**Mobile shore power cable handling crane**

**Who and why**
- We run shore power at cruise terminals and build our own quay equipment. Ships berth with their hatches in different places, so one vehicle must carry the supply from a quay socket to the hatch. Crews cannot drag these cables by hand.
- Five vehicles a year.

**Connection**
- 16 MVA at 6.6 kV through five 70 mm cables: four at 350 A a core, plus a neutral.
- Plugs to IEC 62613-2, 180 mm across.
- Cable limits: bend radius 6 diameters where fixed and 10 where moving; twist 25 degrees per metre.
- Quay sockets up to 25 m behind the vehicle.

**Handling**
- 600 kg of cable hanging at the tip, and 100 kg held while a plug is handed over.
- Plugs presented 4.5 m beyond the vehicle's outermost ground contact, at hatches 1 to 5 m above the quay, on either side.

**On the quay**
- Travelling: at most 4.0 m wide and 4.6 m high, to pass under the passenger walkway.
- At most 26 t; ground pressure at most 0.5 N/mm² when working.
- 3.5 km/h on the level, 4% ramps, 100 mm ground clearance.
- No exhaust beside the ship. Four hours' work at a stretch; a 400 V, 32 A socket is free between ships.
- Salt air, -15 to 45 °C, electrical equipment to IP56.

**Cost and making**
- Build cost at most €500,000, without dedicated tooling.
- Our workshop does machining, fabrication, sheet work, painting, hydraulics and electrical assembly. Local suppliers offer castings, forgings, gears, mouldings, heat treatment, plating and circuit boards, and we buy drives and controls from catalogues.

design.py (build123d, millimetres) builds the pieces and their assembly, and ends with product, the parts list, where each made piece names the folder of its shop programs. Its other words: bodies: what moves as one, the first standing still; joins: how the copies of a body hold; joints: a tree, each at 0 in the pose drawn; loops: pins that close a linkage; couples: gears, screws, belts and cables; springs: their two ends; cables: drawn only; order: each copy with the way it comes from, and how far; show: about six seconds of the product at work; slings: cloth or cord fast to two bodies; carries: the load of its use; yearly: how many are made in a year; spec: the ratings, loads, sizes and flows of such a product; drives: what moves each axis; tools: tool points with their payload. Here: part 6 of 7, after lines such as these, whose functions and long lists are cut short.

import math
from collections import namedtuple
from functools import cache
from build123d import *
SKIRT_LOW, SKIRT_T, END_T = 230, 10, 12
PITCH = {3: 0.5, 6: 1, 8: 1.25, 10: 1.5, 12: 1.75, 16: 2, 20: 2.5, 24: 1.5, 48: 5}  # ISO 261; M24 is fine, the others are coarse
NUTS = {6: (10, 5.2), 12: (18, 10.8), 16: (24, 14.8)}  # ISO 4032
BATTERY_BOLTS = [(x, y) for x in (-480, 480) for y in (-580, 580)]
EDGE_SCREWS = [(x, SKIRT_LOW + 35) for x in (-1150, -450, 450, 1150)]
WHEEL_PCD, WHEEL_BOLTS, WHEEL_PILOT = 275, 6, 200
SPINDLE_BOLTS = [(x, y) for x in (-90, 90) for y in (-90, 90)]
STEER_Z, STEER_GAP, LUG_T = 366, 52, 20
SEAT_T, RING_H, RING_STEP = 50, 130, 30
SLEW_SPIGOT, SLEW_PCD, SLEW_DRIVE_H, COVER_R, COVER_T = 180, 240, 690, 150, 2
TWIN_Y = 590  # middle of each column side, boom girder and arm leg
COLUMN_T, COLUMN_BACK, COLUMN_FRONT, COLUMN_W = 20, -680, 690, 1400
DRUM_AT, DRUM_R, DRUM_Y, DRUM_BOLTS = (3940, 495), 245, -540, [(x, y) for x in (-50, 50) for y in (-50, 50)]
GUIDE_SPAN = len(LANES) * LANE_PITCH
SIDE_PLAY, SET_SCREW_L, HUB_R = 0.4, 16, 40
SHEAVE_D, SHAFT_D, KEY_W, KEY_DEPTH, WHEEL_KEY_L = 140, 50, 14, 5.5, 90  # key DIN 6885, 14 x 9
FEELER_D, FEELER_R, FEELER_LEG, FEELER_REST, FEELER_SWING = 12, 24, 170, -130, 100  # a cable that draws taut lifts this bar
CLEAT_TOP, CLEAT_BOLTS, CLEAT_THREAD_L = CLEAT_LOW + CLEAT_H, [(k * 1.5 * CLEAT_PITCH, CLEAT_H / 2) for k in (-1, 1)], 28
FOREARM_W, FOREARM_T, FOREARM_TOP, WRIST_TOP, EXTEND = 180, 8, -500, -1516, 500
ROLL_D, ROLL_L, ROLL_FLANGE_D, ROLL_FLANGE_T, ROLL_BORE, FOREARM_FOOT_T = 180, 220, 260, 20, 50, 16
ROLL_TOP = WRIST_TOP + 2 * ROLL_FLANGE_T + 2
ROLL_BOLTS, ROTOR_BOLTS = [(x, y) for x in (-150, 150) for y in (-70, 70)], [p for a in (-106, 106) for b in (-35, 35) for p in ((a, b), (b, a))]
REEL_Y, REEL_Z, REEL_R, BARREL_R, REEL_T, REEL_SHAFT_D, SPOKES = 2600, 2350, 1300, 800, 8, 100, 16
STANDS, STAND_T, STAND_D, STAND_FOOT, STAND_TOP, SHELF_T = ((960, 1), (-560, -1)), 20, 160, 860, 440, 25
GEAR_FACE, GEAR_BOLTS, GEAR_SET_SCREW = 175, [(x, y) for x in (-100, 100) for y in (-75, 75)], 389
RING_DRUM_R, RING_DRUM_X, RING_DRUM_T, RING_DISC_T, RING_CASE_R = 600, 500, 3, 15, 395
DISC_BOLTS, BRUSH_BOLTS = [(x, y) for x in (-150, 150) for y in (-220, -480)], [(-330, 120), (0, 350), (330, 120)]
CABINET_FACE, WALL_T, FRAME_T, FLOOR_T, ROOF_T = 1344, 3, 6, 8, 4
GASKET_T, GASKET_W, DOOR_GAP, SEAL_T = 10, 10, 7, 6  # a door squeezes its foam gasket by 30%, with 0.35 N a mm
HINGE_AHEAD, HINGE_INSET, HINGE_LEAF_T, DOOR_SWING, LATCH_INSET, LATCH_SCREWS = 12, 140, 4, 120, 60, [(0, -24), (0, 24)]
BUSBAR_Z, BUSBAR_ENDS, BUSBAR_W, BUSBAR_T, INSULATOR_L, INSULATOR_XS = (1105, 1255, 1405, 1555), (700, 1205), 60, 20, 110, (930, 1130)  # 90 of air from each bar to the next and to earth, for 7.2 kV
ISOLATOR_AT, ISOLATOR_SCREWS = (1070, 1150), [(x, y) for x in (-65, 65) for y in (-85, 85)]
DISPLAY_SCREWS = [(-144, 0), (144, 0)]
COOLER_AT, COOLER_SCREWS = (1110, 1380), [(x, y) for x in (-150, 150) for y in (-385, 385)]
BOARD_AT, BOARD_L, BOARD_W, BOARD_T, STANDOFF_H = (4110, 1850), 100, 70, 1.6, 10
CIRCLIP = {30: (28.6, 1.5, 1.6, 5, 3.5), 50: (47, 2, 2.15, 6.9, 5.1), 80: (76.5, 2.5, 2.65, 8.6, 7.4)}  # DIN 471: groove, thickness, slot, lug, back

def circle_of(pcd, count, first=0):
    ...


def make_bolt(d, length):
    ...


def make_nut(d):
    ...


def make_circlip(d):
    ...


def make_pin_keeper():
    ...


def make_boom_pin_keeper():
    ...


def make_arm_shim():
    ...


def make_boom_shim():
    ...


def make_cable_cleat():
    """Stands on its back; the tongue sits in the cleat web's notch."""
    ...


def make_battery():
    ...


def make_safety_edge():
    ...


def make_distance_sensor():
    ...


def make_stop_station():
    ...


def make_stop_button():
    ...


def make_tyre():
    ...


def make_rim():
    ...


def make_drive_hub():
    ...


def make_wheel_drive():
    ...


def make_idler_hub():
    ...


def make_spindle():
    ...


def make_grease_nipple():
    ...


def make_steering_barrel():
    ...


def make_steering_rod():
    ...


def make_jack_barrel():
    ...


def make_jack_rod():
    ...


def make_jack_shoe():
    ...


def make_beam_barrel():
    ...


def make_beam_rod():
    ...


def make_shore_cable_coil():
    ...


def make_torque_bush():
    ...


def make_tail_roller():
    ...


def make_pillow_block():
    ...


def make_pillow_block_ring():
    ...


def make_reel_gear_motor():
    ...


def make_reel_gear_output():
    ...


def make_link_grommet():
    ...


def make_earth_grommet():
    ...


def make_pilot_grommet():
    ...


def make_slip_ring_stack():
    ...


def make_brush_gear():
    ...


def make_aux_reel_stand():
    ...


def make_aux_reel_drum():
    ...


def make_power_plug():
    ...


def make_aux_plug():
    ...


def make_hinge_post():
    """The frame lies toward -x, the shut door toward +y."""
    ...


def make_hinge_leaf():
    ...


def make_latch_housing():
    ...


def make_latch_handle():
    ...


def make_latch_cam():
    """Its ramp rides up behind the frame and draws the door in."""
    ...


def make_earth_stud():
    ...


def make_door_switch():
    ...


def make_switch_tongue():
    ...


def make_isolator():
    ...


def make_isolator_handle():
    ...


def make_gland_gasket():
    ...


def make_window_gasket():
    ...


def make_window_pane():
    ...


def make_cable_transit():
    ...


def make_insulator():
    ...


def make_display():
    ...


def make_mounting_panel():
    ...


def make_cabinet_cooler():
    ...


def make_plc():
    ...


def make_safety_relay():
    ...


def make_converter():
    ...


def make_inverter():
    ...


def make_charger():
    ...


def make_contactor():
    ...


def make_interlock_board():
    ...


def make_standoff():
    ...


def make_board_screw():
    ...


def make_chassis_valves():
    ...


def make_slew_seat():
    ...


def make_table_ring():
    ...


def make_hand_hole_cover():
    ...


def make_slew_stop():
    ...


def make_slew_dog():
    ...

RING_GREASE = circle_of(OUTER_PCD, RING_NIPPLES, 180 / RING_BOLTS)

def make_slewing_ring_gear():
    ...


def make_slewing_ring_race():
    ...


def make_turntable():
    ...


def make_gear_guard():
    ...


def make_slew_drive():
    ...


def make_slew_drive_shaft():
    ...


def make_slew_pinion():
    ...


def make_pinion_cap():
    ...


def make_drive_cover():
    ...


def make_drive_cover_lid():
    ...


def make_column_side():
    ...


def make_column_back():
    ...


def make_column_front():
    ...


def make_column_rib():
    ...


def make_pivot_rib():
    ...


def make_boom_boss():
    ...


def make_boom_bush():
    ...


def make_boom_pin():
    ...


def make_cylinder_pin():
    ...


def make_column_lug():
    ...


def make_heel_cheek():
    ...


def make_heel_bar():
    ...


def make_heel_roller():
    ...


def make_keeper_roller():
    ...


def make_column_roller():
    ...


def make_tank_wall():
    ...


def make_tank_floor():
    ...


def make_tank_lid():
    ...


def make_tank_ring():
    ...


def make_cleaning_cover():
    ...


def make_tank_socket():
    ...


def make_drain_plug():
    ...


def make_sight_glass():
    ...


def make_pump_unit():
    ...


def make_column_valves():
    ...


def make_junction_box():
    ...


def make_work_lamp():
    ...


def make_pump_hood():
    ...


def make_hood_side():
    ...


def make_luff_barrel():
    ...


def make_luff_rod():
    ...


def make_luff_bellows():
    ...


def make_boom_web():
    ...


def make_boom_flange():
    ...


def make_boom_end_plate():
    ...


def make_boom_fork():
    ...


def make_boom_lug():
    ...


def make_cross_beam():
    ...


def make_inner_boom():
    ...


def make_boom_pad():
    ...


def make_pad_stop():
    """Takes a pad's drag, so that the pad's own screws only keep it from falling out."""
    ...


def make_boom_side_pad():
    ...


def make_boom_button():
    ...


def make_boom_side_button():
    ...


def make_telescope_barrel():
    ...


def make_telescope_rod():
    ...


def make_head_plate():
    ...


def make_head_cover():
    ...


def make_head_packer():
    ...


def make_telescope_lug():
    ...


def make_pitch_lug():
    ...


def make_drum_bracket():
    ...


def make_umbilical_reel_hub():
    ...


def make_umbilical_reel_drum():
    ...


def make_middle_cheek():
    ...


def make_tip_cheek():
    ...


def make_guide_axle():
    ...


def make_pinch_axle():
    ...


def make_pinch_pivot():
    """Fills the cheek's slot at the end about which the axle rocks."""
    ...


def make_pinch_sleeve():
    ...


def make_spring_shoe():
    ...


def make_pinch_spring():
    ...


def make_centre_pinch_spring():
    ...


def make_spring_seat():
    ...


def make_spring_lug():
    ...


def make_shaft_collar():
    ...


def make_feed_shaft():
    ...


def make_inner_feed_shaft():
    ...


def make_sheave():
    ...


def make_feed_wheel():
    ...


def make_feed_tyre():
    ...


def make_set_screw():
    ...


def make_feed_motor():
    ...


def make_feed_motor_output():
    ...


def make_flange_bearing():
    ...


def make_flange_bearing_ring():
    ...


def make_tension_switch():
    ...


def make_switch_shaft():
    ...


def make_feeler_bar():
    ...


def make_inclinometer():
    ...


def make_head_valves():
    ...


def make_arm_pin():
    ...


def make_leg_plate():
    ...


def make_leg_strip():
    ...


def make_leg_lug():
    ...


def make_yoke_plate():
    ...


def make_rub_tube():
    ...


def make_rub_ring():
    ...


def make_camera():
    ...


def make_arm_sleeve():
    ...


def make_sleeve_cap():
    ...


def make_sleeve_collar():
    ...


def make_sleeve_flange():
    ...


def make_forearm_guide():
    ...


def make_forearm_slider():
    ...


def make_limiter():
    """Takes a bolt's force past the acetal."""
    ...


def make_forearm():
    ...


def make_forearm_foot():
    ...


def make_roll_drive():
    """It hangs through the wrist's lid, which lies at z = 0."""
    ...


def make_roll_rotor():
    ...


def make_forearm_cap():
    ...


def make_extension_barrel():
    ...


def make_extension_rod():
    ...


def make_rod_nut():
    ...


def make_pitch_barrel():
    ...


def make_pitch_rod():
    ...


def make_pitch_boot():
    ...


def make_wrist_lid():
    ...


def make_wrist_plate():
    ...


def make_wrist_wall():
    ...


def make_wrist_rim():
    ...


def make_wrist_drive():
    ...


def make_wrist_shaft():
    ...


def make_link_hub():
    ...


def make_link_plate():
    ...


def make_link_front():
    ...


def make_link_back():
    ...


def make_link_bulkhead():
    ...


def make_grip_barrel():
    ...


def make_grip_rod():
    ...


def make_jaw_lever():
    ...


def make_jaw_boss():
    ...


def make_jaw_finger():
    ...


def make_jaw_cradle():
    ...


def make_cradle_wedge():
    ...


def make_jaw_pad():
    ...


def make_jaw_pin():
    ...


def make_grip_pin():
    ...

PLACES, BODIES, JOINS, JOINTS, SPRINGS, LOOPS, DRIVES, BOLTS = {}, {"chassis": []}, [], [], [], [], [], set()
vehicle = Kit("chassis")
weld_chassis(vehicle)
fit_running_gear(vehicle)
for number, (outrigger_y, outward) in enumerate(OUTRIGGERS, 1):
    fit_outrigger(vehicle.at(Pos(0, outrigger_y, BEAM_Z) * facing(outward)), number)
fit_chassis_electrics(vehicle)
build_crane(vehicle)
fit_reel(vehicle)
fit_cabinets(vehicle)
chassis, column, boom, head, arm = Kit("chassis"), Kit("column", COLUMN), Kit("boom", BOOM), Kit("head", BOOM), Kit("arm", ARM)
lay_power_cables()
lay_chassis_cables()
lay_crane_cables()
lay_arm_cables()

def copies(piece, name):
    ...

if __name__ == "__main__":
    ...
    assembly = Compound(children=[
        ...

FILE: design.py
        *[at * piece for at, piece in copies(make_gland_gasket(), "Gland gasket")],  # Gland gasket
        *[at * piece for at, piece in copies(make_mounting_panel(), "Mounting panel")],  # Mounting panel
        *[at * piece for at, piece in copies(make_interlock_board(), "Interlock board")],  # Interlock board
        *[at * piece for at, piece in copies(make_slew_seat(), "Slew seat")],  # Slew seat
        *[at * piece for at, piece in copies(make_slew_stop(), "Slew stop")],  # Slew stop
        *[at * piece for at, piece in copies(make_slew_dog(), "Slew dog")],  # Slew dog
        *[at * piece for at, piece in copies(make_turntable(), "Turntable")],  # Turntable
        *[at * piece for at, piece in copies(make_table_ring(), "Table ring")],  # Table ring
        *[at * piece for at, piece in copies(make_hand_hole_cover(), "Hand hole cover")],  # Hand hole cover
        *[at * piece for at, piece in copies(make_gear_guard(), "Gear guard")],  # Gear guard
        *[at * piece for at, piece in copies(make_pinion_cap(), "Pinion cap")],  # Pinion cap
        *[at * piece for at, piece in copies(make_drive_cover(), "Drive cover")],  # Drive cover
        *[at * piece for at, piece in copies(make_drive_cover_lid(), "Drive cover lid")],  # Drive cover lid
        *[at * piece for at, piece in copies(make_column_side(), "Column side")],  # Column side
        *[at * piece for at, piece in copies(make_column_back(), "Column back")],  # Column back
        *[at * piece for at, piece in copies(make_column_front(), "Column front")],  # Column front
        *[at * piece for at, piece in copies(make_column_rib(), "Column rib")],  # Column rib
        *[at * piece for at, piece in copies(make_pivot_rib(), "Pivot rib")],  # Pivot rib
        *[at * piece for at, piece in copies(make_boom_boss(), "Boom boss")],  # Boom boss
        *[at * piece for at, piece in copies(make_boom_bush(), "Boom bush")],  # Boom bush
        *[at * piece for at, piece in copies(make_boom_pin(), "Boom pin")],  # Boom pin
        *[at * piece for at, piece in copies(make_cylinder_pin(), "Cylinder pin")],  # Cylinder pin
        *[at * piece for at, piece in copies(make_pin_keeper(), "Pin keeper")],  # Pin keeper
        *[at * piece for at, piece in copies(make_boom_pin_keeper(), "Boom pin keeper")],  # Boom pin keeper
        *[at * piece for at, piece in copies(make_boom_shim(), "Boom shim")],  # Boom shim
        *[at * piece for at, piece in copies(make_arm_shim(), "Arm shim")],  # Arm shim
        *[at * piece for at, piece in copies(make_column_lug(), "Column lug")],  # Column lug
        *[at * piece for at, piece in copies(make_heel_cheek(), "Heel cheek")],  # Heel cheek
        *[at * piece for at, piece in copies(make_heel_bar(), "Heel bar")],  # Heel bar
        *[at * piece for at, piece in copies(make_tank_wall(), "Tank wall")],  # Tank wall
        *[at * piece for at, piece in copies(make_tank_floor(), "Tank floor")],  # Tank floor
        *[at * piece for at, piece in copies(make_tank_lid(), "Tank lid")],  # Tank lid
        *[at * piece for at, piece in copies(make_tank_ring(), "Tank ring")],  # Tank ring
        *[at * piece for at, piece in copies(make_tank_socket(), "Tank socket")],  # Tank socket
        *[at * piece for at, piece in copies(make_pump_hood(), "Pump hood")],  # Pump hood
        *[at * piece for at, piece in copies(make_hood_side(), "Hood side")],  # Hood side
        *[at * piece for at, piece in copies(make_boom_web(), "Boom web")],  # Boom web
        *[at * piece for at, piece in copies(make_boom_flange(), "Boom flange")],  # Boom flange
        *[at * piece for at, piece in copies(make_boom_end_plate(), "Boom end plate")],  # Boom end plate
        *[at * piece for at, piece in copies(make_boom_fork(), "Boom fork")],  # Boom fork
        *[at * piece for at, piece in copies(make_boom_lug(), "Boom lug")],  # Boom lug
        *[at * piece for at, piece in copies(make_cross_beam(), "Cross beam")],  # Cross beam
        *[at * piece for at, piece in copies(make_inner_boom(), "Inner boom")],  # Inner boom
        *[at * piece for at, piece in copies(make_boom_pad(), "Boom pad")],  # Boom pad
        *[at * piece for at, piece in copies(make_pad_stop(), "Pad stop")],  # Pad stop
        *[at * piece for at, piece in copies(make_boom_side_pad(), "Boom side pad")],  # Boom side pad
        *[at * piece for at, piece in copies(make_boom_button(), "Boom button")],  # Boom button
        *[at * piece for at, piece in copies(make_boom_side_button(), "Boom side button")],  # Boom side button
        *[at * piece for at, piece in copies(make_head_plate(), "Head plate")],  # Head plate
        *[at * piece for at, piece in copies(make_head_cover(), "Head cover")],  # Head cover
        *[at * piece for at, piece in copies(make_head_packer(), "Head packer")],  # Head packer
        *[at * piece for at, piece in copies(make_telescope_lug(), "Telescope lug")],  # Telescope lug
        *[at * piece for at, piece in copies(make_pitch_lug(), "Pitch lug")],  # Pitch lug
        *[at * piece for at, piece in copies(make_drum_bracket(), "Drum bracket")],  # Drum bracket
        *[at * piece for at, piece in copies(make_middle_cheek(), "Middle cheek")],  # Middle cheek
        *[at * piece for at, piece in copies(make_tip_cheek(), "Tip cheek")],  # Tip cheek
        *[at * piece for at, piece in copies(make_guide_axle(), "Guide axle")],  # Guide axle
        *[at * piece for at, piece in copies(make_feed_shaft(), "Feed shaft")],  # Feed shaft
        *[at * piece for at, piece in copies(make_inner_feed_shaft(), "Inner feed shaft")],  # Inner feed shaft
        *[at * piece for at, piece in copies(make_pinch_axle(), "Pinch axle")],  # Pinch axle
        *[at * piece for at, piece in copies(make_pinch_pivot(), "Pinch pivot")],  # Pinch pivot
        *[at * piece for at, piece in copies(make_pinch_sleeve(), "Pinch sleeve")],  # Pinch sleeve
        *[at * piece for at, piece in copies(make_spring_shoe(), "Spring shoe")],  # Spring shoe
        *[at * piece for at, piece in copies(make_pinch_spring(), "Pinch spring")],  # Pinch spring
        *[at * piece for at, piece in copies(make_centre_pinch_spring(), "Centre pinch spring")],  # Centre pinch spring
        *[at * piece for at, piece in copies(make_spring_seat(), "Spring seat")],  # Spring seat
        *[at * piece for at, piece in copies(make_spring_lug(), "Spring lug")],  # Spring lug
        *[at * piece for at, piece in copies(make_feeler_bar(), "Feeler bar")],  # Feeler bar
        *[at * piece for at, piece in copies(make_sheave(), "Sheave")],  # Sheave
        *[at * piece for at, piece in copies(make_arm_pin(), "Arm pin")],  # Arm pin
        *[at * piece for at, piece in copies(make_leg_plate(), "Leg plate")],  # Leg plate
        *[at * piece for at, piece in copies(make_leg_strip(), "Leg strip")],  # Leg strip
        *[at * piece for at, piece in copies(make_leg_lug(), "Leg lug")],  # Leg lug
        *[at * piece for at, piece in copies(make_yoke_plate(), "Yoke plate")],  # Yoke plate
        *[at * piece for at, piece in copies(make_rub_tube(), "Rub tube")],  # Rub tube
        *[at * piece for at, piece in copies(make_rub_ring(), "Rub ring")],  # Rub ring
        *[at * piece for at, piece in copies(make_arm_sleeve(), "Arm sleeve")],  # Arm sleeve
        *[at * piece for at, piece in copies(make_sleeve_cap(), "Sleeve cap")],  # Sleeve cap
        *[at * piece for at, piece in copies(make_sleeve_collar(), "Sleeve collar")],  # Sleeve collar
        *[at * piece for at, piece in copies(make_sleeve_flange(), "Sleeve flange")],  # Sleeve flange
        *[at * piece for at, piece in copies(make_forearm_guide(), "Forearm guide")],  # Forearm guide
        *[at * piece for at, piece in copies(make_forearm_slider(), "Forearm slider")],  # Forearm slider
        *[at * piece for at, piece in copies(make_forearm(), "Forearm")],  # Forearm
        *[at * piece for at, piece in copies(make_forearm_cap(), "Forearm cap")],  # Forearm cap
        *[at * piece for at, piece in copies(make_forearm_foot(), "Forearm foot")],  # Forearm foot
        *[at * piece for at, piece in copies(make_wrist_lid(), "Wrist lid")],  # Wrist lid
        *[at * piece for at, piece in copies(make_wrist_plate(), "Wrist plate")],  # Wrist plate
        *[at * piece for at, piece in copies(make_wrist_wall(), "Wrist wall")],  # Wrist wall
        *[at * piece for at, piece in copies(make_wrist_rim(), "Wrist rim")],  # Wrist rim
        *[at * piece for at, piece in copies(make_link_hub(), "Link hub")],  # Link hub
        *[at * piece for at, piece in copies(make_link_plate(), "Link plate")],  # Link plate
        *[at * piece for at, piece in copies(make_link_front(), "Link front")],  # Link front
        *[at * piece for at, piece in copies(make_link_back(), "Link back")],  # Link back
        *[at * piece for at, piece in copies(make_link_bulkhead(), "Link bulkhead")],  # Link bulkhead
        *[at * piece for at, piece in copies(make_jaw_lever(), "Jaw lever")],  # Jaw lever
        *[at * piece for at, piece in copies(make_jaw_boss(), "Jaw boss")],  # Jaw boss
        *[at * piece for at, piece in copies(make_jaw_finger(), "Jaw finger")],  # Jaw finger
        *[at * piece for at, piece in copies(make_jaw_cradle(), "Jaw cradle")],  # Jaw cradle
        *[at * piece for at, piece in copies(make_cradle_wedge(), "Cradle wedge")],  # Cradle wedge
        *[at * piece for at, piece in copies(make_jaw_pad(), "Jaw pad")],  # Jaw pad
        *[at * piece for at, piece in copies(make_jaw_pin(), "Jaw pin")],  # Jaw pin
        *[at * piece for at, piece in copies(make_grip_pin(), "Grip pin")],  # Grip pin
        *[at * piece for at, piece in copies(make_battery(), "Battery")],  # Battery
        *[at * piece for at, piece in copies(make_safety_edge(), "Safety edge")],  # Safety edge
        *[at * piece for at, piece in copies(make_distance_sensor(), "Distance sensor")],  # Distance sensor
        *[at * piece for at, piece in copies(make_stop_station(), "Stop station")],  # Stop station
        *[at * piece for at, piece in copies(make_stop_button(), "Stop button")],  # Stop button
        *[at * piece for at, piece in copies(make_tyre(), "Tyre")],  # Tyre
        *[at * piece for at, piece in copies(make_rim(), "Rim")],  # Rim
        *[at * piece for at, piece in copies(make_drive_hub(), "Drive hub")],  # Drive hub
        *[at * piece for at, piece in copies(make_wheel_drive(), "Wheel drive")],  # Wheel drive
        *[at * piece for at, piece in copies(make_idler_hub(), "Idler hub")],  # Idler hub
        *[at * piece for at, piece in copies(make_spindle(), "Spindle")],  # Spindle
        *[at * piece for at, piece in copies(make_grease_nipple(), "Grease nipple")],  # Grease nipple
        *[at * piece for at, piece in copies(make_steering_barrel(), "Steering barrel")],  # Steering barrel
        *[at * piece for at, piece in copies(make_steering_rod(), "Steering rod")],  # Steering rod
        *[at * piece for at, piece in copies(make_jack_barrel(), "Jack barrel")],  # Jack barrel
        *[at * piece for at, piece in copies(make_jack_rod(), "Jack rod")],  # Jack rod
        *[at * piece for at, piece in copies(make_jack_shoe(), "Jack shoe")],  # Jack shoe
        *[at * piece for at, piece in copies(make_beam_barrel(), "Beam barrel")],  # Beam barrel
        *[at * piece for at, piece in copies(make_beam_rod(), "Beam rod")],  # Beam rod
        *[at * piece for at, piece in copies(make_shore_cable_coil(), "Shore cable coil")],  # Shore cable coil
        *[at * piece for at, piece in copies(make_pillow_block(), "Pillow block")],  # Pillow block
        *[at * piece for at, piece in copies(make_pillow_block_ring(), "Pillow block ring")],  # Pillow block ring
        *[at * piece for at, piece in copies(make_reel_gear_motor(), "Reel gear motor")],  # Reel gear motor
        *[at * piece for at, piece in copies(make_reel_gear_output(), "Reel gear output")],  # Reel gear output

        *[at * piece for at, piece in copies(make_torque_bush(), "Torque bush")],  # Torque bush
        *[at * piece for at, piece in copies(make_link_grommet(), "Link grommet")],  # Link grommet
        *[at * piece for at, piece in copies(make_earth_grommet(), "Earth grommet")],  # Earth grommet
        *[at * piece for at, piece in copies(make_pilot_grommet(), "Pilot grommet")],  # Pilot grommet
        *[at * piece for at, piece in copies(make_slip_ring_stack(), "Slip ring stack")],  # Slip ring stack
        *[at * piece for at, piece in copies(make_brush_gear(), "Brush gear")],  # Brush gear
        *[at * piece for at, piece in copies(make_aux_reel_stand(), "Aux reel stand")],  # Aux reel stand
        *[at * piece for at, piece in copies(make_aux_reel_drum(), "Aux reel drum")],  # Aux reel drum
        *[at * piece for at, piece in copies(make_power_plug(), "Power plug")],  # Power plug
        *[at * piece for at, piece in copies(make_aux_plug(), "Aux plug")],  # Aux plug
        *[at * piece for at, piece in copies(make_earth_stud(), "Earth stud")],  # Earth stud
        *[at * piece for at, piece in copies(make_door_switch(), "Door switch")],  # Door switch
        *[at * piece for at, piece in copies(make_switch_tongue(), "Switch tongue")],  # Switch tongue
        *[at * piece for at, piece in copies(make_hinge_post(), "Hinge post")],  # Hinge post
        *[at * piece for at, piece in copies(make_hinge_leaf(), "Hinge leaf")],  # Hinge leaf
        *[at * piece for at, piece in copies(make_latch_housing(), "Latch housing")],  # Latch housing
        *[at * piece for at, piece in copies(make_latch_handle(), "Latch handle")],  # Latch handle
        *[at * piece for at, piece in copies(make_latch_cam(), "Latch cam")],  # Latch cam
        *[at * piece for at, piece in copies(make_isolator(), "Isolator")],  # Isolator
        *[at * piece for at, piece in copies(make_isolator_handle(), "Isolator handle")],  # Isolator handle
        *[at * piece for at, piece in copies(make_window_gasket(), "Window gasket")],  # Window gasket
        *[at * piece for at, piece in copies(make_window_pane(), "Window pane")],  # Window pane
        *[at * piece for at, piece in copies(make_cable_transit(), "Cable transit")],  # Cable transit
        *[at * piece for at, piece in copies(make_cable_cleat(), "Cable cleat")],  # Cable cleat
        *[at * piece for at, piece in copies(make_insulator(), "Insulator")],  # Insulator
        *[at * piece for at, piece in copies(make_display(), "Display")],  # Display
        *[at * piece for at, piece in copies(make_cabinet_cooler(), "Cabinet cooler")],  # Cabinet cooler
        *[at * piece for at, piece in copies(make_plc(), "PLC")],  # PLC
        *[at * piece for at, piece in copies(make_safety_relay(), "Safety relay")],  # Safety relay
        *[at * piece for at, piece in copies(make_converter(), "Converter")],  # Converter
        *[at * piece for at, piece in copies(make_inverter(), "Inverter")],  # Inverter
        *[at * piece for at, piece in copies(make_charger(), "Charger")],  # Charger
        *[at * piece for at, piece in copies(make_contactor(), "Contactor")],  # Contactor
        *[at * piece for at, piece in copies(make_standoff(), "Standoff")],  # Standoff
        *[at * piece for at, piece in copies(make_chassis_valves(), "Chassis valves")],  # Chassis valves
        *[at * piece for at, piece in copies(make_slewing_ring_gear(), "Slewing ring gear")],  # Slewing ring gear
        *[at * piece for at, piece in copies(make_slewing_ring_race(), "Slewing ring race")],  # Slewing ring race
        *[at * piece for at, piece in copies(make_slew_drive(), "Slew drive")],  # Slew drive
        *[at * piece for at, piece in copies(make_slew_drive_shaft(), "Slew drive shaft")],  # Slew drive shaft
        *[at * piece for at, piece in copies(make_slew_pinion(), "Slew pinion")],  # Slew pinion
        *[at * piece for at, piece in copies(make_heel_roller(), "Heel roller")],  # Heel roller
        *[at * piece for at, piece in copies(make_keeper_roller(), "Keeper roller")],  # Keeper roller
        *[at * piece for at, piece in copies(make_column_roller(), "Column roller")],  # Column roller
        *[at * piece for at, piece in copies(make_tail_roller(), "Tail roller")],  # Tail roller
        *[at * piece for at, piece in copies(make_pump_unit(), "Pump unit")],  # Pump unit
        *[at * piece for at, piece in copies(make_cleaning_cover(), "Cleaning cover")],  # Cleaning cover
        *[at * piece for at, piece in copies(make_drain_plug(), "Drain plug")],  # Drain plug
        *[at * piece for at, piece in copies(make_sight_glass(), "Sight glass")],  # Sight glass
        *[at * piece for at, piece in copies(make_column_valves(), "Column valves")],  # Column valves
        *[at * piece for at, piece in copies(make_junction_box(), "Junction box")],  # Junction box
        *[at * piece for at, piece in copies(make_work_lamp(), "Work lamp")],  # Work lamp
        *[at * piece for at, piece in copies(make_luff_barrel(), "Luff barrel")],  # Luff barrel
        *[at * piece for at, piece in copies(make_luff_rod(), "Luff rod")],  # Luff rod
        *[at * piece for at, piece in copies(make_luff_bellows(), "Luff bellows")],  # Luff bellows
        *[at * piece for at, piece in copies(make_telescope_barrel(), "Telescope barrel")],  # Telescope barrel
        *[at * piece for at, piece in copies(make_telescope_rod(), "Telescope rod")],  # Telescope rod
        *[at * piece for at, piece in copies(make_umbilical_reel_hub(), "Umbilical reel hub")],  # Umbilical reel hub
        *[at * piece for at, piece in copies(make_umbilical_reel_drum(), "Umbilical reel drum")],  # Umbilical reel drum
        *[at * piece for at, piece in copies(make_feed_wheel(), "Feed wheel")],  # Feed wheel
        *[at * piece for at, piece in copies(make_feed_tyre(), "Feed tyre")],  # Feed tyre
        *[at * piece for at, piece in copies(make_feed_motor(), "Feed motor")],  # Feed motor
        *[at * piece for at, piece in copies(make_feed_motor_output(), "Feed motor output")],  # Feed motor output
        *[at * piece for at, piece in copies(make_flange_bearing(), "Flange bearing")],  # Flange bearing
        *[at * piece for at, piece in copies(make_flange_bearing_ring(), "Flange bearing ring")],  # Flange bearing ring
        *[at * piece for at, piece in copies(make_tension_switch(), "Tension switch")],  # Tension switch
        *[at * piece for at, piece in copies(make_switch_shaft(), "Switch shaft")],  # Switch shaft
        *[at * piece for at, piece in copies(make_shaft_collar(), "Shaft collar")],  # Shaft collar
        *[at * piece for at, piece in copies(make_inclinometer(), "Inclinometer")],  # Inclinometer
        *[at * piece for at, piece in copies(make_head_valves(), "Head valves")],  # Head valves
        *[at * piece for at, piece in copies(make_camera(), "Camera")],  # Camera
        *[at * piece for at, piece in copies(make_limiter(), "Limiter")],  # Limiter
        *[at * piece for at, piece in copies(make_extension_barrel(), "Extension barrel")],  # Extension barrel
        *[at * piece for at, piece in copies(make_extension_rod(), "Extension rod")],  # Extension rod
        *[at * piece for at, piece in copies(make_pitch_barrel(), "Pitch barrel")],  # Pitch barrel
        *[at * piece for at, piece in copies(make_pitch_rod(), "Pitch rod")],  # Pitch rod
        *[at * piece for at, piece in copies(make_pitch_boot(), "Pitch boot")],  # Pitch boot
        *[at * piece for at, piece in copies(make_roll_drive(), "Roll drive")],  # Roll drive
        *[at * piece for at, piece in copies(make_roll_rotor(), "Roll rotor")],  # Roll rotor
        *[at * piece for at, piece in copies(make_wrist_drive(), "Wrist drive")],  # Wrist drive
        *[at * piece for at, piece in copies(make_wrist_shaft(), "Wrist shaft")],  # Wrist shaft
        *[at * piece for at, piece in copies(make_grip_barrel(), "Grip barrel")],  # Grip barrel
        *[at * piece for at, piece in copies(make_grip_rod(), "Grip rod")],  # Grip rod
        *[at * piece for at, piece in copies(make_board_screw(), "Board screw")],  # Board screw
        *[at * piece for at, piece in copies(make_set_screw(), "Set screw")],  # Set screw
        *[at * piece for at, piece in copies(make_rod_nut(), "Rod nut")],  # Rod nut
        *[at * piece for at, piece in copies(make_bolt(6, 10), "Bolt M6x10, thread lock")],  # Bolt M6x10, thread lock
        *[at * piece for at, piece in copies(make_bolt(6, 12), "Bolt M6x12, thread lock")],  # Bolt M6x12, thread lock
        *[at * piece for at, piece in copies(make_bolt(6, 16), "Bolt M6x16, thread lock")],  # Bolt M6x16, thread lock
        *[at * piece for at, piece in copies(make_bolt(6, 20), "Bolt M6x20, thread lock")],  # Bolt M6x20, thread lock
        *[at * piece for at, piece in copies(make_bolt(8, 12), "Bolt M8x12, thread lock")],  # Bolt M8x12, thread lock
        *[at * piece for at, piece in copies(make_bolt(8, 16), "Bolt M8x16, thread lock")],  # Bolt M8x16, thread lock
        *[at * piece for at, piece in copies(make_bolt(8, 20), "Bolt M8x20, thread lock")],  # Bolt M8x20, thread lock
        *[at * piece for at, piece in copies(make_bolt(8, 25), "Bolt M8x25, thread lock")],  # Bolt M8x25, thread lock
        *[at * piece for at, piece in copies(make_bolt(8, 30), "Bolt M8x30, thread lock")],  # Bolt M8x30, thread lock
        *[at * piece for at, piece in copies(make_bolt(10, 20), "Bolt M10x20, thread lock")],  # Bolt M10x20, thread lock
        *[at * piece for at, piece in copies(make_bolt(10, 25), "Bolt M10x25, thread lock")],  # Bolt M10x25, thread lock
        *[at * piece for at, piece in copies(make_bolt(10, 30), "Bolt M10x30, thread lock")],  # Bolt M10x30, thread lock
        *[at * piece for at, piece in copies(make_bolt(10, 40), "Bolt M10x40, thread lock")],  # Bolt M10x40, thread lock
        *[at * piece for at, piece in copies(make_bolt(12, 25), "Bolt M12x25, thread lock")],  # Bolt M12x25, thread lock
        *[at * piece for at, piece in copies(make_bolt(12, 30), "Bolt M12x30, thread lock")],  # Bolt M12x30, thread lock
        *[at * piece for at, piece in copies(make_bolt(12, 35), "Bolt M12x35, thread lock")],  # Bolt M12x35, thread lock
        *[at * piece for at, piece in copies(make_bolt(12, 40), "Bolt M12x40, thread lock")],  # Bolt M12x40, thread lock
        *[at * piece for at, piece in copies(make_bolt(12, 50), "Bolt M12x50, thread lock")],  # Bolt M12x50, thread lock
        *[at * piece for at, piece in copies(make_bolt(16, 35), "Bolt M16x35, thread lock")],  # Bolt M16x35, thread lock
        *[at * piece for at, piece in copies(make_bolt(16, 40), "Bolt M16x40, thread lock")],  # Bolt M16x40, thread lock
        *[at * piece for at, piece in copies(make_bolt(16, 45), "Bolt M16x45, thread lock")],  # Bolt M16x45, thread lock
        *[at * piece for at, piece in copies(make_bolt(16, 50), "Bolt M16x50, thread lock")],  # Bolt M16x50, thread lock
        *[at * piece for at, piece in copies(make_bolt(16, 60), "Bolt M16x60, thread lock")],  # Bolt M16x60, thread lock
        *[at * piece for at, piece in copies(make_bolt(16, 80), "Bolt M16x80, thread lock")],  # Bolt M16x80, thread lock
        *[at * piece for at, piece in copies(make_bolt(20, 40), "Bolt M20x40, thread lock")],  # Bolt M20x40, thread lock
        *[at * piece for at, piece in copies(make_bolt(20, 45), "Bolt M20x45, thread lock")],  # Bolt M20x45, thread lock
        *[at * piece for at, piece in copies(make_bolt(20, 50), "Bolt M20x50, thread lock")],  # Bolt M20x50, thread lock
        *[at * piece for at, piece in copies(make_bolt(20, 60), "Bolt M20x60, thread lock")],  # Bolt M20x60, thread lock
        *[at * piece for at, piece in copies(make_bolt(20, 70), "Bolt M20x70, thread lock")],  # Bolt M20x70, thread lock
        *[at * piece for at, piece in copies(make_bolt(20, 160), "Bolt M20x160, thread lock")],  # Bolt M20x160, thread lock
        *[at * piece for at, piece in copies(make_bolt(20, 180), "Bolt M20x180, thread lock")],  # Bolt M20x180, thread lock
        *[at * piece for at, piece in copies(make_nut(6), "Nut M6")],  # Nut M6
        *[at * piece for at, piece in copies(make_nut(12), "Nut M12")],  # Nut M12
        *[at * piece for at, piece in copies(make_nut(16), "Nut M16")],  # Nut M16
        *[at * piece for at, piece in copies(make_circlip(30), "Circlip 30")],  # Circlip 30
        *[at * piece for at, piece in copies(make_circlip(50), "Circlip 50")],  # Circlip 50
        *[at * piece for at, piece in copies(make_circlip(80), "Circlip 80")],  # Circlip 80
    ])

# ---------------------------------------------------------------- product


def thread(d, start, end, male=False):
    return {"male": male, "d": d, "pitch": PITCH[d], "from": list(start), "to": list(end)}


def tapped(d, points, z0, z1):
    return [thread(d, (x, y, z0), (x, y, z1)) for x, y in points]


def end_threads(d, length, depth):
    return [t for end in (-1, 1) for t in tapped(d, [(0, 0)], end * length / 2, end * (length / 2 - depth))]


PAINT = "#d9dcd8 paint"
FEEDS = [joint["name"] for joint in JOINTS if "feed" in joint["name"]]
S355, S235, ALLOY_STEEL, ACETAL = "structural steel S355", "mild steel S235", "alloy steel 42CrMo4", "acetal (POM)"


def made(folder, material, finish, **words):
    return {"folder": folder, "material": material, "finish": finish, **words}


def bought(name, material, finish, grams, **words):
    return {"bought": name, "material": material, "finish": finish, "grams": grams, **words}


pieces = {
    "Deck plate": made("deck_plate", S355, PAINT),
    "Right skirt": made("right_skirt", S355, PAINT),
    "Left skirt": made("left_skirt", S355, PAINT),
    "End plate": made("end_plate", S355, PAINT),
    "Tow lug": made("tow_lug", S355, "black paint"),
    "Girder web": made("girder_web", S355, PAINT),
    "Girder flange": made("girder_flange", S355, PAINT),
    "Cross web": made("cross_web", S355, PAINT),
    "Cable web": made("cable_web", S355, PAINT),
    "Cleat web": made("cleat_web", S355, PAINT),
    "Deck bracket": made("deck_bracket", S355, PAINT),
    "Drive gusset": made("drive_gusset", S355, PAINT),
    "Battery tray": made("battery_tray", S355, PAINT),
    "Valve shelf": made("valve_shelf", S235, PAINT),
    "Deck hatch": made("deck_hatch", S235, PAINT),
    "Kingpin lug": made("kingpin_lug", S355, PAINT),
    "Axle gusset": made("axle_gusset", S355, PAINT),
    "Pivot boss": made("pivot_boss", S355, PAINT),
    "Pivot bush": made("pivot_bush", "phosphor bronze", "bronze"),
    "Hub plate": made("hub_plate", S355, PAINT),
    "Steering arm": made("steering_arm", S355, PAINT),
    "Steering lug": made("steering_lug", S355, PAINT),
    "Tie rod": made("tie_rod", S355, PAINT),
    "Kingpin": made("kingpin", ALLOY_STEEL, "zinc steel"),
    "Steering pin": made("steering_pin", ALLOY_STEEL, "zinc steel"),
    "Outrigger sleeve": made("outrigger_sleeve", S355, PAINT),
    "Sleeve plate": made("sleeve_plate", S355, PAINT),
    "Sleeve saddle": made("sleeve_saddle", S355, PAINT),
    "Outrigger beam": made("outrigger_beam", S355, PAINT),
    "Jack housing": made("jack_housing", S355, PAINT),
    "Jack cover": made("jack_cover", S235, PAINT),
    "Jack cap": made("jack_cap", S355, PAINT),
    "Jack plate": made("jack_plate", S355, PAINT),
    "Foot plate": made("foot_plate", S355, "black paint"),
    "Sleeve pin": made("sleeve_pin", ALLOY_STEEL, "zinc steel"),
    "Beam pin": made("beam_pin", ALLOY_STEEL, "zinc steel"),
    "Beam pad": made("beam_pad", "phosphor bronze", "bronze"),
    "Beam button": made("beam_button", "phosphor bronze", "bronze"),
    "Reel flange": made("reel_flange", S355, PAINT),
    "Reel divider": made("reel_divider", S355, PAINT),
    "Reel barrel": made("reel_barrel", S355, PAINT),
    "Reel hub": made("reel_hub", S355, PAINT),
    "Reel shaft": made("reel_shaft", S355, PAINT),
    "Stand foot": made("stand_foot", S355, PAINT),
    "Stand web": made("stand_web", S355, PAINT),
    "Stand flange": made("stand_flange", S355, PAINT),
    "Stand shelf": made("stand_shelf", S355, PAINT),
    "Torque arm": made("torque_arm", S355, PAINT),
    "Torque bracket": made("torque_bracket", S355, PAINT),
    "Tail lug": made("tail_lug", S355, PAINT),
    "Slip ring drum": made("slip_ring_drum", S235, PAINT),
    "Slip ring disc": made("slip_ring_disc", S235, PAINT),
    "Terminal door gasket": made("terminal_door_gasket", "foam", "black rubber"),
    "Control door gasket": made("control_door_gasket", "foam", "black rubber"),
    "Floor seal": made("floor_seal", "rubber EPDM", "black rubber"),
    "Terminal cabinet floor": made("terminal_cabinet_floor", S235, PAINT),
    "Terminal cabinet wall": made("terminal_cabinet_wall", S235, PAINT),
    "Terminal cabinet frame": made("terminal_cabinet_frame", S235, PAINT),
    "Terminal cabinet roof": made("terminal_cabinet_roof", S235, PAINT),
    "Terminal cabinet door": made("terminal_cabinet_door", S235, PAINT),
    "Busbar": made("busbar", "copper", "tin"),
    "Control cabinet floor": made("control_cabinet_floor", S235, PAINT),
    "Control cabinet wall": made("control_cabinet_wall", S235, PAINT),
    "Control cabinet frame": made("control_cabinet_frame", S235, PAINT),
    "Control cabinet roof": made("control_cabinet_roof", S235, "dark grey paint"),
    "Control cabinet door": made("control_cabinet_door", S235, PAINT),
    "Terminal door rail": made("terminal_door_rail", S235, PAINT),
    "Terminal door stile": made("terminal_door_stile", S235, PAINT),
    "Control door rail": made("control_door_rail", S235, PAINT),
    "Control door stile": made("control_door_stile", S235, PAINT),
    "Tongue block": made("tongue_block", S235, PAINT),
    "Gland plate": made("gland_plate", "aluminium 5052-H32", PAINT),
    "Gland gasket": made("gland_gasket", "foam", "black rubber"),
    "Mounting panel": made("mounting_panel", S235, PAINT),
    "Interlock board": made("interlock_board", "FR4", "green"),
    "Slew seat": made("slew_seat", S355, PAINT),
    "Slew stop": made("slew_stop", S355, PAINT),
    "Slew dog": made("slew_dog", S355, PAINT),
    "Turntable": made("turntable", S355, PAINT),
    "Table ring": made("table_ring", S355, PAINT),
    "Hand hole cover": made("hand_hole_cover", S235, PAINT),
    "Gear guard": made("gear_guard", S235, PAINT),
    "Pinion cap": made("pinion_cap", S355, "zinc steel"),
    "Drive cover": made("drive_cover", S235, PAINT),
    "Drive cover lid": made("drive_cover_lid", S235, PAINT),
    "Column side": made("column_side", S355, PAINT),
    "Column back": made("column_back", S355, PAINT),
    "Column front": made("column_front", S355, PAINT),
    "Column rib": made("column_rib", S355, PAINT),
    "Pivot rib": made("pivot_rib", S355, PAINT),
    "Boom boss": made("boom_boss", S355, PAINT),
    "Boom bush": made("boom_bush", "phosphor bronze", "bronze"),
    "Boom pin": made("boom_pin", ALLOY_STEEL, "zinc steel"),
    "Cylinder pin": made("cylinder_pin", ALLOY_STEEL, "zinc steel"),
    "Pin keeper": made("pin_keeper", S355, PAINT),
    "Boom pin keeper": made("boom_pin_keeper", S355, PAINT),
    "Boom shim": made("boom_shim", "stainless steel 316", "stainless steel"),
    "Arm shim": made("arm_shim", "stainless steel 316", "stainless steel"),
    "Column lug": made("column_lug", S355, PAINT),
    "Heel cheek": made("heel_cheek", S355, PAINT),
    "Heel bar": made("heel_bar", S355, "dark grey paint"),
    "Tank wall": made("tank_wall", S235, PAINT),
    "Tank floor": made("tank_floor", S235, PAINT),
    "Tank lid": made("tank_lid", S235, PAINT),
    "Tank ring": made("tank_ring", S235, PAINT),
    "Tank socket": made("tank_socket", S235, PAINT),
    "Pump hood": made("pump_hood", S235, PAINT),
    "Hood side": made("hood_side", S235, PAINT),
    "Boom web": made("boom_web", S355, PAINT),
    "Boom flange": made("boom_flange", S355, PAINT),
    "Boom end plate": made("boom_end_plate", S355, PAINT),
    "Boom fork": made("boom_fork", S355, PAINT),
    "Boom lug": made("boom_lug", S355, PAINT),
    "Cross beam": made("cross_beam", S355, PAINT),
    "Inner boom": made("inner_boom", S355, "#27303c paint"),
    "Boom pad": made("boom_pad", ACETAL, "white plastic"),
    "Pad stop": made("pad_stop", S355, PAINT),
    "Boom side pad": made("boom_side_pad", "phosphor bronze", "bronze"),
    "Boom button": made("boom_button", ACETAL, "white plastic"),
    "Boom side button": made("boom_side_button", ACETAL, "white plastic"),
    "Head plate": made("head_plate", S355, PAINT),
    "Head cover": made("head_cover", S355, PAINT),
    "Head packer": made("head_packer", S355, PAINT),
    "Telescope lug": made("telescope_lug", S355, PAINT),
    "Pitch lug": made("pitch_lug", S355, PAINT),
    "Drum bracket": made("drum_bracket", S355, PAINT),
    "Middle cheek": made("middle_cheek", S355, PAINT),
    "Tip cheek": made("tip_cheek", S355, PAINT),
    "Guide axle": made("guide_axle", "stainless steel 316", "stainless steel"),
    "Feed shaft": made("feed_shaft", "stainless steel 316", "stainless steel"),
    "Inner feed shaft": made("inner_feed_shaft", "stainless steel 316", "stainless steel"),
    "Pinch axle": made("pinch_axle", "stainless steel 316", "stainless steel"),
    "Pinch pivot": made("pinch_pivot", S355, "zinc steel"),
    "Pinch sleeve": made("pinch_sleeve", "stainless steel 316", "stainless steel"),
    "Spring shoe": made("spring_shoe", S355, PAINT),
    "Pinch spring": made("pinch_spring", "spring steel", "zinc steel"),
    "Centre pinch spring": made("centre_pinch_spring", "spring steel", "black paint"),
    "Spring seat": made("spring_seat", S355, PAINT),
    "Spring lug": made("spring_lug", S355, PAINT, threads=tapped(16, [(0, 0)], -LUG_T / 2, LUG_T / 2)),
    "Feeler bar": made("feeler_bar", "stainless steel 316", "stainless steel"),
    "Sheave": made("sheave", ACETAL, "white plastic"),
    "Arm pin": made("arm_pin", ALLOY_STEEL, "zinc steel"),
    "Leg plate": made("leg_plate", S355, PAINT),
    "Leg strip": made("leg_strip", S355, PAINT),
    "Leg lug": made("leg_lug", S355, PAINT),
    "Yoke plate": made("yoke_plate", S355, PAINT),
    "Rub tube": made("rub_tube", S235, PAINT),
    "Rub ring": made("rub_ring", S235, PAINT),
    "Arm sleeve": made("arm_sleeve", S355, PAINT),
    "Sleeve cap": made("sleeve_cap", S355, PAINT),
    "Sleeve collar": made("sleeve_collar", S355, PAINT),
    "Sleeve flange": made("sleeve_flange", S355, PAINT),
    "Forearm guide": made("forearm_guide", ACETAL, "#c8ccc8 plastic"),
    "Forearm slider": made("forearm_slider", ACETAL, "white plastic"),
    "Forearm": made("forearm", S355, PAINT),
    "Forearm cap": made("forearm_cap", S355, PAINT),
    "Forearm foot": made("forearm_foot", S355, PAINT),
    "Wrist lid": made("wrist_lid", S355, PAINT),
    "Wrist plate": made("wrist_plate", S355, PAINT),
    "Wrist wall": made("wrist_wall", S355, PAINT),
    "Wrist rim": made("wrist_rim", S355, PAINT),
    "Link hub": made("link_hub", S355, PAINT),
    "Link plate": made("link_plate", S355, PAINT),
    "Link front": made("link_front", S355, PAINT),
    "Link back": made("link_back", S355, PAINT),
    "Link bulkhead": made("link_bulkhead", S355, PAINT),
    "Jaw lever": made("jaw_lever", S355, "black paint"),
    "Jaw boss": made("jaw_boss", S355, "black paint"),
    "Jaw finger": made("jaw_finger", S355, "black paint"),
    "Jaw cradle": made("jaw_cradle", S355, "black paint"),
    "Cradle wedge": made("cradle_wedge", S355, "black paint"),
    "Jaw pad": made("jaw_pad", "rubber EPDM", "black rubber"),
    "Jaw pin": made("jaw_pin", ALLOY_STEEL, "zinc steel"),
    "Grip pin": made("grip_pin", ALLOY_STEEL, "zinc steel"),
    "Battery": bought("lithium iron phosphate battery 540 V 150 Ah, IP67, with fuse, protection and thermistors", "steel", "dark grey paint", 760000, threads=tapped(12, BATTERY_BOLTS, 0, 25)),
    "Safety edge": bought("pressure-sensitive safety bumper 2800 mm on an aluminium rail, two channels", "aluminium", "black rubber", 14000, threads=[thread(10, (x, END_T, z - SKIRT_LOW), (x, END_T + 22, z - SKIRT_LOW)) for x, z in EDGE_SCREWS]),
    "Distance sensor": bought("radar distance sensor 24 V, CAN, IP67", "pa6", "black plastic", 1400),
    "Stop station": bought("emergency stop station, 40 mm head, twist release, 2 NC, IP66", "pc", "yellow plastic", 180),
    "Stop button": bought("emergency stop station, 40 mm head, twist release, 2 NC, IP66", "pa6", "red plastic", 20),
    "Tyre": bought("wheel 700 x 300, polyurethane tyre on a steel rim, 6 holes on PCD 275, 12.5 t", "polyurethane rubber", "black rubber", 60000),
    "Rim": bought("wheel 700 x 300, polyurethane tyre on a steel rim, 6 holes on PCD 275, 12.5 t", "steel", "red paint", 73000),
    "Drive hub": bought("planetary wheel drive 72:1, 3400 N m output, 7.5 kW 400 V motor, spring brake 110 N m, encoder, taper roller hub for 12.5 t", "steel", "red paint", 45000, threads=tapped(20, circle_of(WHEEL_PCD, WHEEL_BOLTS), 0, -32)),
    "Wheel drive": bought("planetary wheel drive 72:1, 3400 N m output, 7.5 kW 400 V motor, spring brake 110 N m, encoder, taper roller hub for 12.5 t", "cast iron", "dark grey paint", 165000),
    "Idler hub": bought("sealed wheel hub on taper roller bearings with flanged spindle, 5.5 t", "steel", "red paint", 28000, threads=tapped(20, circle_of(WHEEL_PCD, WHEEL_BOLTS), 0, -32)),
    "Spindle": bought("sealed wheel hub on taper roller bearings with flanged spindle, 5.5 t", "steel", "dark grey paint", 22000, threads=tapped(16, SPINDLE_BOLTS, -140, -119)),
    "Grease nipple": bought("grease nipple DIN 71412 A, M8", "stainless steel 316", "stainless steel", 5, threads=[thread(8, (0, 0, 0), (0, 0, -8), male=True)]),
    "Steering barrel": bought("hydraulic cylinder 63/35 x 185 with shock valves and position sensor, 30 mm eyes, 180 bar", "steel", PAINT, 9500),
    "Steering rod": bought("hydraulic cylinder 63/35 x 185 with shock valves and position sensor, 30 mm eyes, 180 bar", "steel, hard chromed", "chrome", 4500),
    "Jack barrel": bought("hydraulic jack cylinder 100/70 x 250, front flange, pilot check valves, swivel shoe and ground contact switch, 180 bar", "steel", "black paint", 21000),
    "Jack rod": bought("hydraulic jack cylinder 100/70 x 250, front flange, pilot check valves, swivel shoe and ground contact switch, 180 bar", "steel, hard chromed", "chrome", 13000, threads=[thread(48, (0, 0, 145), (0, 0, 95), male=True)]),
    "Jack shoe": bought("hydraulic jack cylinder 100/70 x 250, front flange, pilot check valves, swivel shoe and ground contact switch, 180 bar", "steel", "black paint", 11000, threads=tapped(48, [(0, 0)], 145, 85)),
    "Beam barrel": bought("hydraulic cylinder 63/45 x 1000, cross tube ends for 30 mm pins, pilot check valves, end switch, 180 bar", "steel", PAINT, 29000),
    "Beam rod": bought("hydraulic cylinder 63/45 x 1000, cross tube ends for 30 mm pins, pilot check valves, end switch, 180 bar", "steel, hard chromed", "chrome", 19000),
    "Shore cable coil": bought("shore power cable 6/10 kV, 3 x 185 mm2 with earth and pilots, 70 mm, 46 m wound, with a Pt100 under its first layer", "rubber", "red rubber", 460000),
    "Pillow block": bought("sealed spherical roller pillow block bearing, shaft 100 with set screw, bolts 380 apart", "cast iron", PAINT, 19000),
    "Pillow block ring": bought("sealed spherical roller pillow block bearing, shaft 100 with set screw, bolts 380 apart", "bearing steel 100Cr6", "steel", 5000, threads=[thread(10, (65, 0, 67), (REEL_SHAFT_D / 2, 0, 67))]),
    "Reel gear motor": bought("bevel-helical gear motor 5.5 kW 400 V, 280:1, 6000 N m output, brake 60 N m, encoder and cam limit switch, hollow shaft 100", "cast iron", PAINT, 210000, threads=[thread(16, (GEAR_FACE, *at), (GEAR_FACE + 30, *at)) for at in GEAR_BOLTS]),
    "Reel gear output": bought("bevel-helical gear motor 5.5 kW 400 V, 280:1, 6000 N m output, brake 60 N m, encoder and cam limit switch, hollow shaft 100", "steel", "steel", 12000, threads=[thread(10, (GEAR_SET_SCREW, 65, 0), (GEAR_SET_SCREW, REEL_SHAFT_D / 2, 0))]),
    "Torque bush": bought("torque arm bush 60 x 50, rubber bonded between steel sleeves, bore 20.5, 20 kN", "steel", "zinc steel", 600),
    "Link grommet": bought("open grommet for 55 mm cable, hole 60, groove 4", "rubber EPDM", "black rubber", 15, flexible=True),
    "Earth grommet": bought("open grommet for 25 mm cable, hole 30, groove 4", "rubber EPDM", "black rubber", 7, flexible=True),
    "Pilot grommet": bought("open grommet for 12 mm cable, hole 17, groove 4", "rubber EPDM", "black rubber", 4, flexible=True),
    "Slip ring stack": bought("slip ring assembly 7.2 kV, 4 rings of 1500 A with earth, pilot and sensor rings, five cleated cable glands, in a heated IP56 case, bore 100", "brass", "brass", 95000, threads=[thread(10, (RING_DRUM_X + 30, 65, 0), (RING_DRUM_X + 30, REEL_SHAFT_D / 2, 0))]),
    "Brush gear": bought("slip ring assembly 7.2 kV, 4 rings of 1500 A with earth, pilot and sensor rings, five cleated cable glands, in a heated IP56 case, bore 100", "epoxy", "brown plastic", 90000, threads=tapped(12, BRUSH_BOLTS, STANDS[0][0] - RING_DISC_T, STANDS[0][0] - RING_DISC_T - 25)),
    "Aux reel stand": bought("spring cable reel with slip rings, 400 V 32 A, 40 m, on a foot", "steel", PAINT, 55000),
    "Aux reel drum": bought("spring cable reel with slip rings, 400 V 32 A, 40 m, on a foot", "steel", PAINT, 70000),
    "Power plug": bought("shore connection plug IEC 62613-2, 7.2 kV 350 A, with pilot contacts", "aluminium", "red paint", 18000),
    "Aux plug": bought("CEE plug IEC 60309, 400 V 32 A, 5 poles", "pa6", "red plastic", 350),
    "Earth stud": bought("weld-on earthing pad with an M10 stud, washer and lock nut", "steel", "zinc steel", 160),
    "Door switch": bought("guard-locking safety switch for a tongue, locked by spring and freed by 24 V, two positive-break channels, IP67", "pa6", "yellow plastic", 550),
    "Switch tongue": bought("coded tongue for the guard-locking switch", "stainless steel 304", "stainless steel", 45),
    "Hinge post": bought("weld-on door hinge 18 x 100, stainless pin, with a stop at 120 degrees", "steel", PAINT, 240),
    "Hinge leaf": bought("weld-on door hinge 18 x 100, stainless pin, with a stop at 120 degrees", "steel", PAINT, 110),
    "Latch housing": bought("quarter-turn cabinet latch with handle, key lock, detents and seals, square 10, IP66", "zinc", "black paint", 150, threads=tapped(6, LATCH_SCREWS, 0, 9)),
    "Latch handle": bought("quarter-turn cabinet latch with handle, key lock, detents and seals, square 10, IP66", "zinc", "black paint", 290, threads=tapped(6, [(0, 0)], -WALL_T - DOOR_GAP - FRAME_T - 3.8, 10 - WALL_T - DOOR_GAP - FRAME_T)),
    "Latch cam": bought("latch cam 45 with a lead-in ramp, square 10", "stainless steel 304", "stainless steel", 28),
    "Isolator": bought("enclosed DC switch-disconnector 750 V 160 A, two poles, padlockable handle, with back gasket, IP66", "aluminium", PAINT, 3200, threads=tapped(6, ISOLATOR_SCREWS, 0, 20)),
    "Isolator handle": bought("enclosed DC switch-disconnector 750 V 160 A, two poles, padlockable handle, with back gasket, IP66", "pa6", "red plastic", 70),
    "Window gasket": bought("inspection window 500 x 340, safety glass in a bonded EPDM frame", "rubber EPDM", "black rubber", 600),
    "Window pane": bought("inspection window 500 x 340, safety glass in a bonded EPDM frame", "glass", "clear", 2300),
    "Cable transit": bought("cable transit with five cleats and 7.2 kV breakout boots for 70 mm cable", "epoxy", "black plastic", 9000),
    "Cable cleat": bought("split cleat with rubber liners for five 70 mm cables at 100 pitch, M12 female fixings", "aluminium", "black paint", 5300, threads=tapped(12, CLEAT_BOLTS, 0, CLEAT_THREAD_L)),
    "Insulator": bought("epoxy post insulator 7.2 kV, 110 high, M10 inserts", "epoxy", "brown plastic", 550, threads=tapped(10, [(0, 0)], 0, 25) + tapped(10, [(0, 0)], INSULATOR_L, INSULATOR_L - 25)),
    "Display": bought("touch display 10 inch, 24 V, IP66, with radio remote receiver", "aluminium", "dark grey paint", 1900, threads=tapped(6, DISPLAY_SCREWS, 0, 10)),
    "Cabinet cooler": bought("cabinet air conditioner 540 V DC, 1500 W of cooling, IP56, with fans", "steel", PAINT, 38000, threads=tapped(6, COOLER_SCREWS, 0, 20)),
    "PLC": bought("programmable controller with CAN and 32 inputs and outputs, 24 V", "pc", "grey plastic", 1200),
    "Safety relay": bought("configurable safety relay 24 V, two-channel inputs, two pairs of safe outputs with contact monitoring", "pa6", "yellow plastic", 450),
    "Converter": bought("DC converter 540 V to 24 V 40 A", "aluminium", "aluminium", 2600),
    "Inverter": bought("frequency inverter 540 V DC bus, 11 kW 25 A, with brake output, encoder input and safe torque off", "pc", "dark grey plastic", 6500),
    "Charger": bought("battery charger 400 V to 540 V, 11 kW, isolated, with 32 A breaker and residual current device", "aluminium", "aluminium", 12000),
    "Contactor": bought("main DC contactor 750 V 150 A with precharge, insulation monitor and a fuse for each outlet, coil 24 V", "pa6", "grey plastic", 2100),
    "Standoff": bought("brass hexagon spacer M3 x 10 with a 6 mm stud", "brass", "brass", 2, threads=tapped(3, [(0, 0)], STANDOFF_H, 3) + [thread(3, (0, 0, 0), (0, 0, -6), male=True)]),
    "Chassis valves": bought("valve bank with 9 proportional sections and port relief valves, 24 V, CAN input and output node, 180 bar", "cast iron", "dark grey paint", 42000),
    "Slewing ring gear": bought("sealed four-point ball slewing ring bearing 1250, 120 outer teeth of module 12, 36 x M20 a race", "alloy steel 42CrMo4", "dark steel", 345000, threads=tapped(8, RING_GREASE, RING_H, RING_H - 15)),
    "Slewing ring race": bought("sealed four-point ball slewing ring bearing 1250, 120 outer teeth of module 12, 36 x M20 a race", "alloy steel 42CrMo4", "dark steel", 290000),
    "Slew drive": bought("hydraulic slew drive, 32 cc motor, planetary gearbox 100:1, 4000 N m output, disc brake 100 N m, absolute encoder", "cast iron", "dark grey paint", 95000, threads=tapped(12, [(0, 0)], SLEW_DRIVE_H, SLEW_DRIVE_H - 30)),
    "Slew drive shaft": bought("hydraulic slew drive, 32 cc motor, planetary gearbox 100:1, 4000 N m output, disc brake 100 N m, absolute encoder", "steel", "steel", 10000, threads=tapped(16, [(0, 0)], 1, 41)),
    "Slew pinion": bought("output pinion for the slew drive, module 12, 18 teeth, 110 wide, case-hardened, splined ISO 14 8 x 62 x 72", "case-hardening steel 16MnCr5", "dark steel", 27500),
    "Heel roller": bought("conveyor roller 108 x 1200 on sealed ball bearings, M12 female ends", "steel", "zinc steel", 14000, threads=end_threads(12, 2 * TWIN_Y + COLUMN_T, 28)),
    "Keeper roller": bought("rubber-covered conveyor roller 63.5 x 1200 on sealed ball bearings, M12 female ends", "steel", "black rubber", 9500, threads=end_threads(12, 2 * TWIN_Y + COLUMN_T, 28)),
    "Column roller": bought("conveyor roller 108 x 1160 on sealed ball bearings, M12 female ends", "steel", "zinc steel", 13500, threads=end_threads(12, 2 * TWIN_Y - COLUMN_T, 28)),
    "Tail roller": bought("conveyor roller 108 x 940 on sealed ball bearings, M12 female ends", "steel", "zinc steel", 11000, threads=end_threads(12, GUIDE_SPAN, 28)),
    "Pump unit": bought("motor pump unit, 11 kW 400 V IEC 132 motor, immersed piston pump 40 cc with power limit, 160 bar, with strainer, filler breather, level switch and flange gasket", "aluminium", "dark grey paint", 105000),
    "Cleaning cover": bought("tank cleaning cover 350 with NBR seal, 6 holes on PCD 324", "aluminium", PAINT, 2000),
    "Drain plug": bought("magnetic screw plug M24 x 1.5 with NBR seal", "steel", "zinc steel", 110, threads=[thread(24, (0, 0, 0), (0, 0, -14), male=True)]),
    "Sight glass": bought("oil sight glass M24 x 1.5 with NBR seal", "brass", "brass", 70, threads=[thread(24, (0, 0, 0), (0, 0, -14), male=True)]),
    "Column valves": bought("valve bank with 3 proportional sections, main and port relief valves, return filter, pressure sensor and foot gasket, 24 V, 180 bar", "cast iron", "dark grey paint", 34000),
    "Junction box": bought("junction box IP66 with CAN input and output node, fused 540 V and 24 V outlets", "aluminium", PAINT, 4200),
    "Work lamp": bought("LED work lamp 24 V 12 W, IP67", "aluminium", PAINT, 550),
    "Luff barrel": bought("hydraulic cylinder 125/80 x 1200 with counterbalance valve, spherical eyes for 50 mm pins, 180 bar", "steel", PAINT, 105000),
    "Luff rod": bought("hydraulic cylinder 125/80 x 1200 with counterbalance valve, spherical eyes for 50 mm pins, 180 bar", "steel, hard chromed", "chrome", 66000),
    "Luff bellows": bought("zip-on rod bellows of coated fabric, 130 mm, 120 closed to 1300 open, with tie cords", "fabric", "black fabric", 900),
    "Telescope barrel": bought("hydraulic cylinder 100/70 x 2000 with regenerative holding valve, eyes for 50 mm pins, 180 bar", "steel", PAINT, 56000),
    "Telescope rod": bought("hydraulic cylinder 100/70 x 2000 with regenerative holding valve, eyes for 50 mm pins, 180 bar", "steel, nitrided", "blackened steel", 71000),
    "Umbilical reel hub": bought("spring reel 490 for hoses and cable, with swivel, slip rings and length encoder, 2.5 m", "steel", PAINT, 9000, threads=tapped(10, DRUM_BOLTS, 0, 18)),
    "Umbilical reel drum": bought("spring reel 490 for hoses and cable, with swivel, slip rings and length encoder, 2.5 m", "steel", PAINT, 19000),
    "Feed wheel": bought("drive roller 190 x 187 with a polyurethane tyre grooved at 60 degrees, bore 50 with key and set screw", "steel", "zinc steel", 4500, threads=[thread(10, (78, 0, -HUB_R), (78, 0, -SHAFT_D / 2))]),
    "Feed tyre": bought("drive roller 190 x 187 with a polyurethane tyre grooved at 60 degrees, bore 50 with key and set screw", "polyurethane rubber", "black rubber", 3000),

    "Feed motor": bought("servo gear motor 0.75 kW 540 V DC, planetary gearbox 100:1, 200 N m output, with its own drive, brake 3 N m and encoder, hollow shaft 50, IP66", "aluminium", PAINT, 14000),
    "Feed motor output": bought("servo gear motor 0.75 kW 540 V DC, planetary gearbox 100:1, 200 N m output, with its own drive, brake 3 N m and encoder, hollow shaft 50, IP66", "steel", "steel", 900),
    "Flange bearing": bought("oval flanged ball bearing unit, shaft 50 with set screw, M10 bolts 157 apart", "cast iron", PAINT, 1900),
    "Flange bearing ring": bought("oval flanged ball bearing unit, shaft 50 with set screw, M10 bolts 157 apart", "bearing steel 100Cr6", "steel", 750, threads=[thread(10, (HUB_R, 0, 45), (SHAFT_D / 2, 0, 45))]),
    "Tension switch": bought("rotary limit switch with spring return 3 N m, warning at 20 and trip at 45 degrees by two positive-break contacts, socket 12 with set screw, 24 V, IP66", "aluminium", PAINT, 2200),
    "Switch shaft": bought("rotary limit switch with spring return 3 N m, warning at 20 and trip at 45 degrees by two positive-break contacts, socket 12 with set screw, 24 V, IP66", "stainless steel 304", "stainless steel", 450, threads=[thread(10, (18, 0, -22), (FEELER_D / 2, 0, -22))]),
    "Shaft collar": bought("shaft collar DIN 705 A 50, stainless", "stainless steel 316", "stainless steel", 420, threads=[thread(10, (HUB_R, 0, 0), (SHAFT_D / 2, 0, 0))]),
    "Inclinometer": bought("inclinometer with CAN, 24 V, IP67", "aluminium", "black paint", 350),
    "Head valves": bought("valve bank with 5 proportional sections, holding and port relief valves, 24 V, 180 bar", "aluminium", "black paint", 15000),
    "Camera": bought("work camera with lamp on a stalk, 24 V, IP67", "aluminium", "dark grey paint", 1100),
    "Limiter": bought("headed compression limiter for M10, 16 x 25, head 28 x 2", "stainless steel 316", "stainless steel", 28),
    "Extension barrel": bought("hydraulic cylinder 50/30 x 500, rear flange, M20 rod end, holding valve and position sensor, 180 bar", "steel", PAINT, 7000),
    "Extension rod": bought("hydraulic cylinder 50/30 x 500, rear flange, M20 rod end, holding valve and position sensor, 180 bar", "steel, hard chromed", "chrome", 6000, threads=[thread(20, (0, 0, 0), (0, 0, -42), male=True)]),
    "Pitch barrel": bought("hydraulic cylinder 63/45 x 700 with holding valve and position sensor, eyes for 50 mm pins, 180 bar", "steel", PAINT, 13000),
    "Pitch rod": bought("hydraulic cylinder 63/45 x 700 with holding valve and position sensor, eyes for 50 mm pins, 180 bar", "steel, nitrided", "blackened steel", 13000),
    "Pitch boot": bought("zip-on wiper boot of coated fabric, 120 mm, with tie cords", "fabric", "black fabric", 120),
    "Roll drive": bought("helical hydraulic rotary actuator, 180 degrees, 2000 N m at 130 bar, bearings for 6 kN m, bore 50, with holding valve and angle sensor, 180 bar", "steel", PAINT, 29000),
    "Roll rotor": bought("helical hydraulic rotary actuator, 180 degrees, 2000 N m at 130 bar, bearings for 6 kN m, bore 50, with holding valve and angle sensor, 180 bar", "steel", PAINT, 20000, threads=tapped(12, ROTOR_BOLTS, ROLL_TOP - WRIST_TOP, ROLL_TOP - WRIST_TOP - ROLL_FLANGE_T)),
    "Wrist drive": bought("self-locking worm slew drive 62:1 with 50 cc hydraulic motor and absolute encoder, keyed shaft 60", "cast iron", PAINT, 42000),
    "Wrist shaft": bought("self-locking worm slew drive 62:1 with 50 cc hydraulic motor and absolute encoder, keyed shaft 60", "steel", "steel", 6500),
    "Grip barrel": bought("hydraulic cylinder 40/25 x 180, front flange, pilot check valve and position sensor, 180 bar", "steel", PAINT, 4000),
    "Grip rod": bought("hydraulic cylinder 40/25 x 180, front flange, pilot check valve and position sensor, 180 bar", "steel, nitrided", "blackened steel", 1800),
    "Board screw": {"bought": "ISO7045 M3x6"},
    "Set screw": {"bought": "ISO4026 M10x16"},
    "Rod nut": {"bought": "ISO7040 M20"},
    **{f"Nut M{d}": {"bought": f"ISO4032 M{d}"} for d in NUTS},
    **{f"Bolt M{d}x{length}, thread lock": {"bought": f"ISO4017 M{d}x{length}"} for d, length in sorted(BOLTS)},  # zinc flake coated, with a polyamide patch DIN 267-28; class 10.9 from M20, else 8.8
    **{f"Circlip {d}": bought(f"shaft circlip DIN 471 {d} x {t}, groove {groove} x {slot}, stainless", "stainless spring steel 301", "stainless steel", grams, flexible=True)
       for (d, (groove, t, slot, _, _)), grams in zip(CIRCLIP.items(), (3.3, 10, 27))},
}
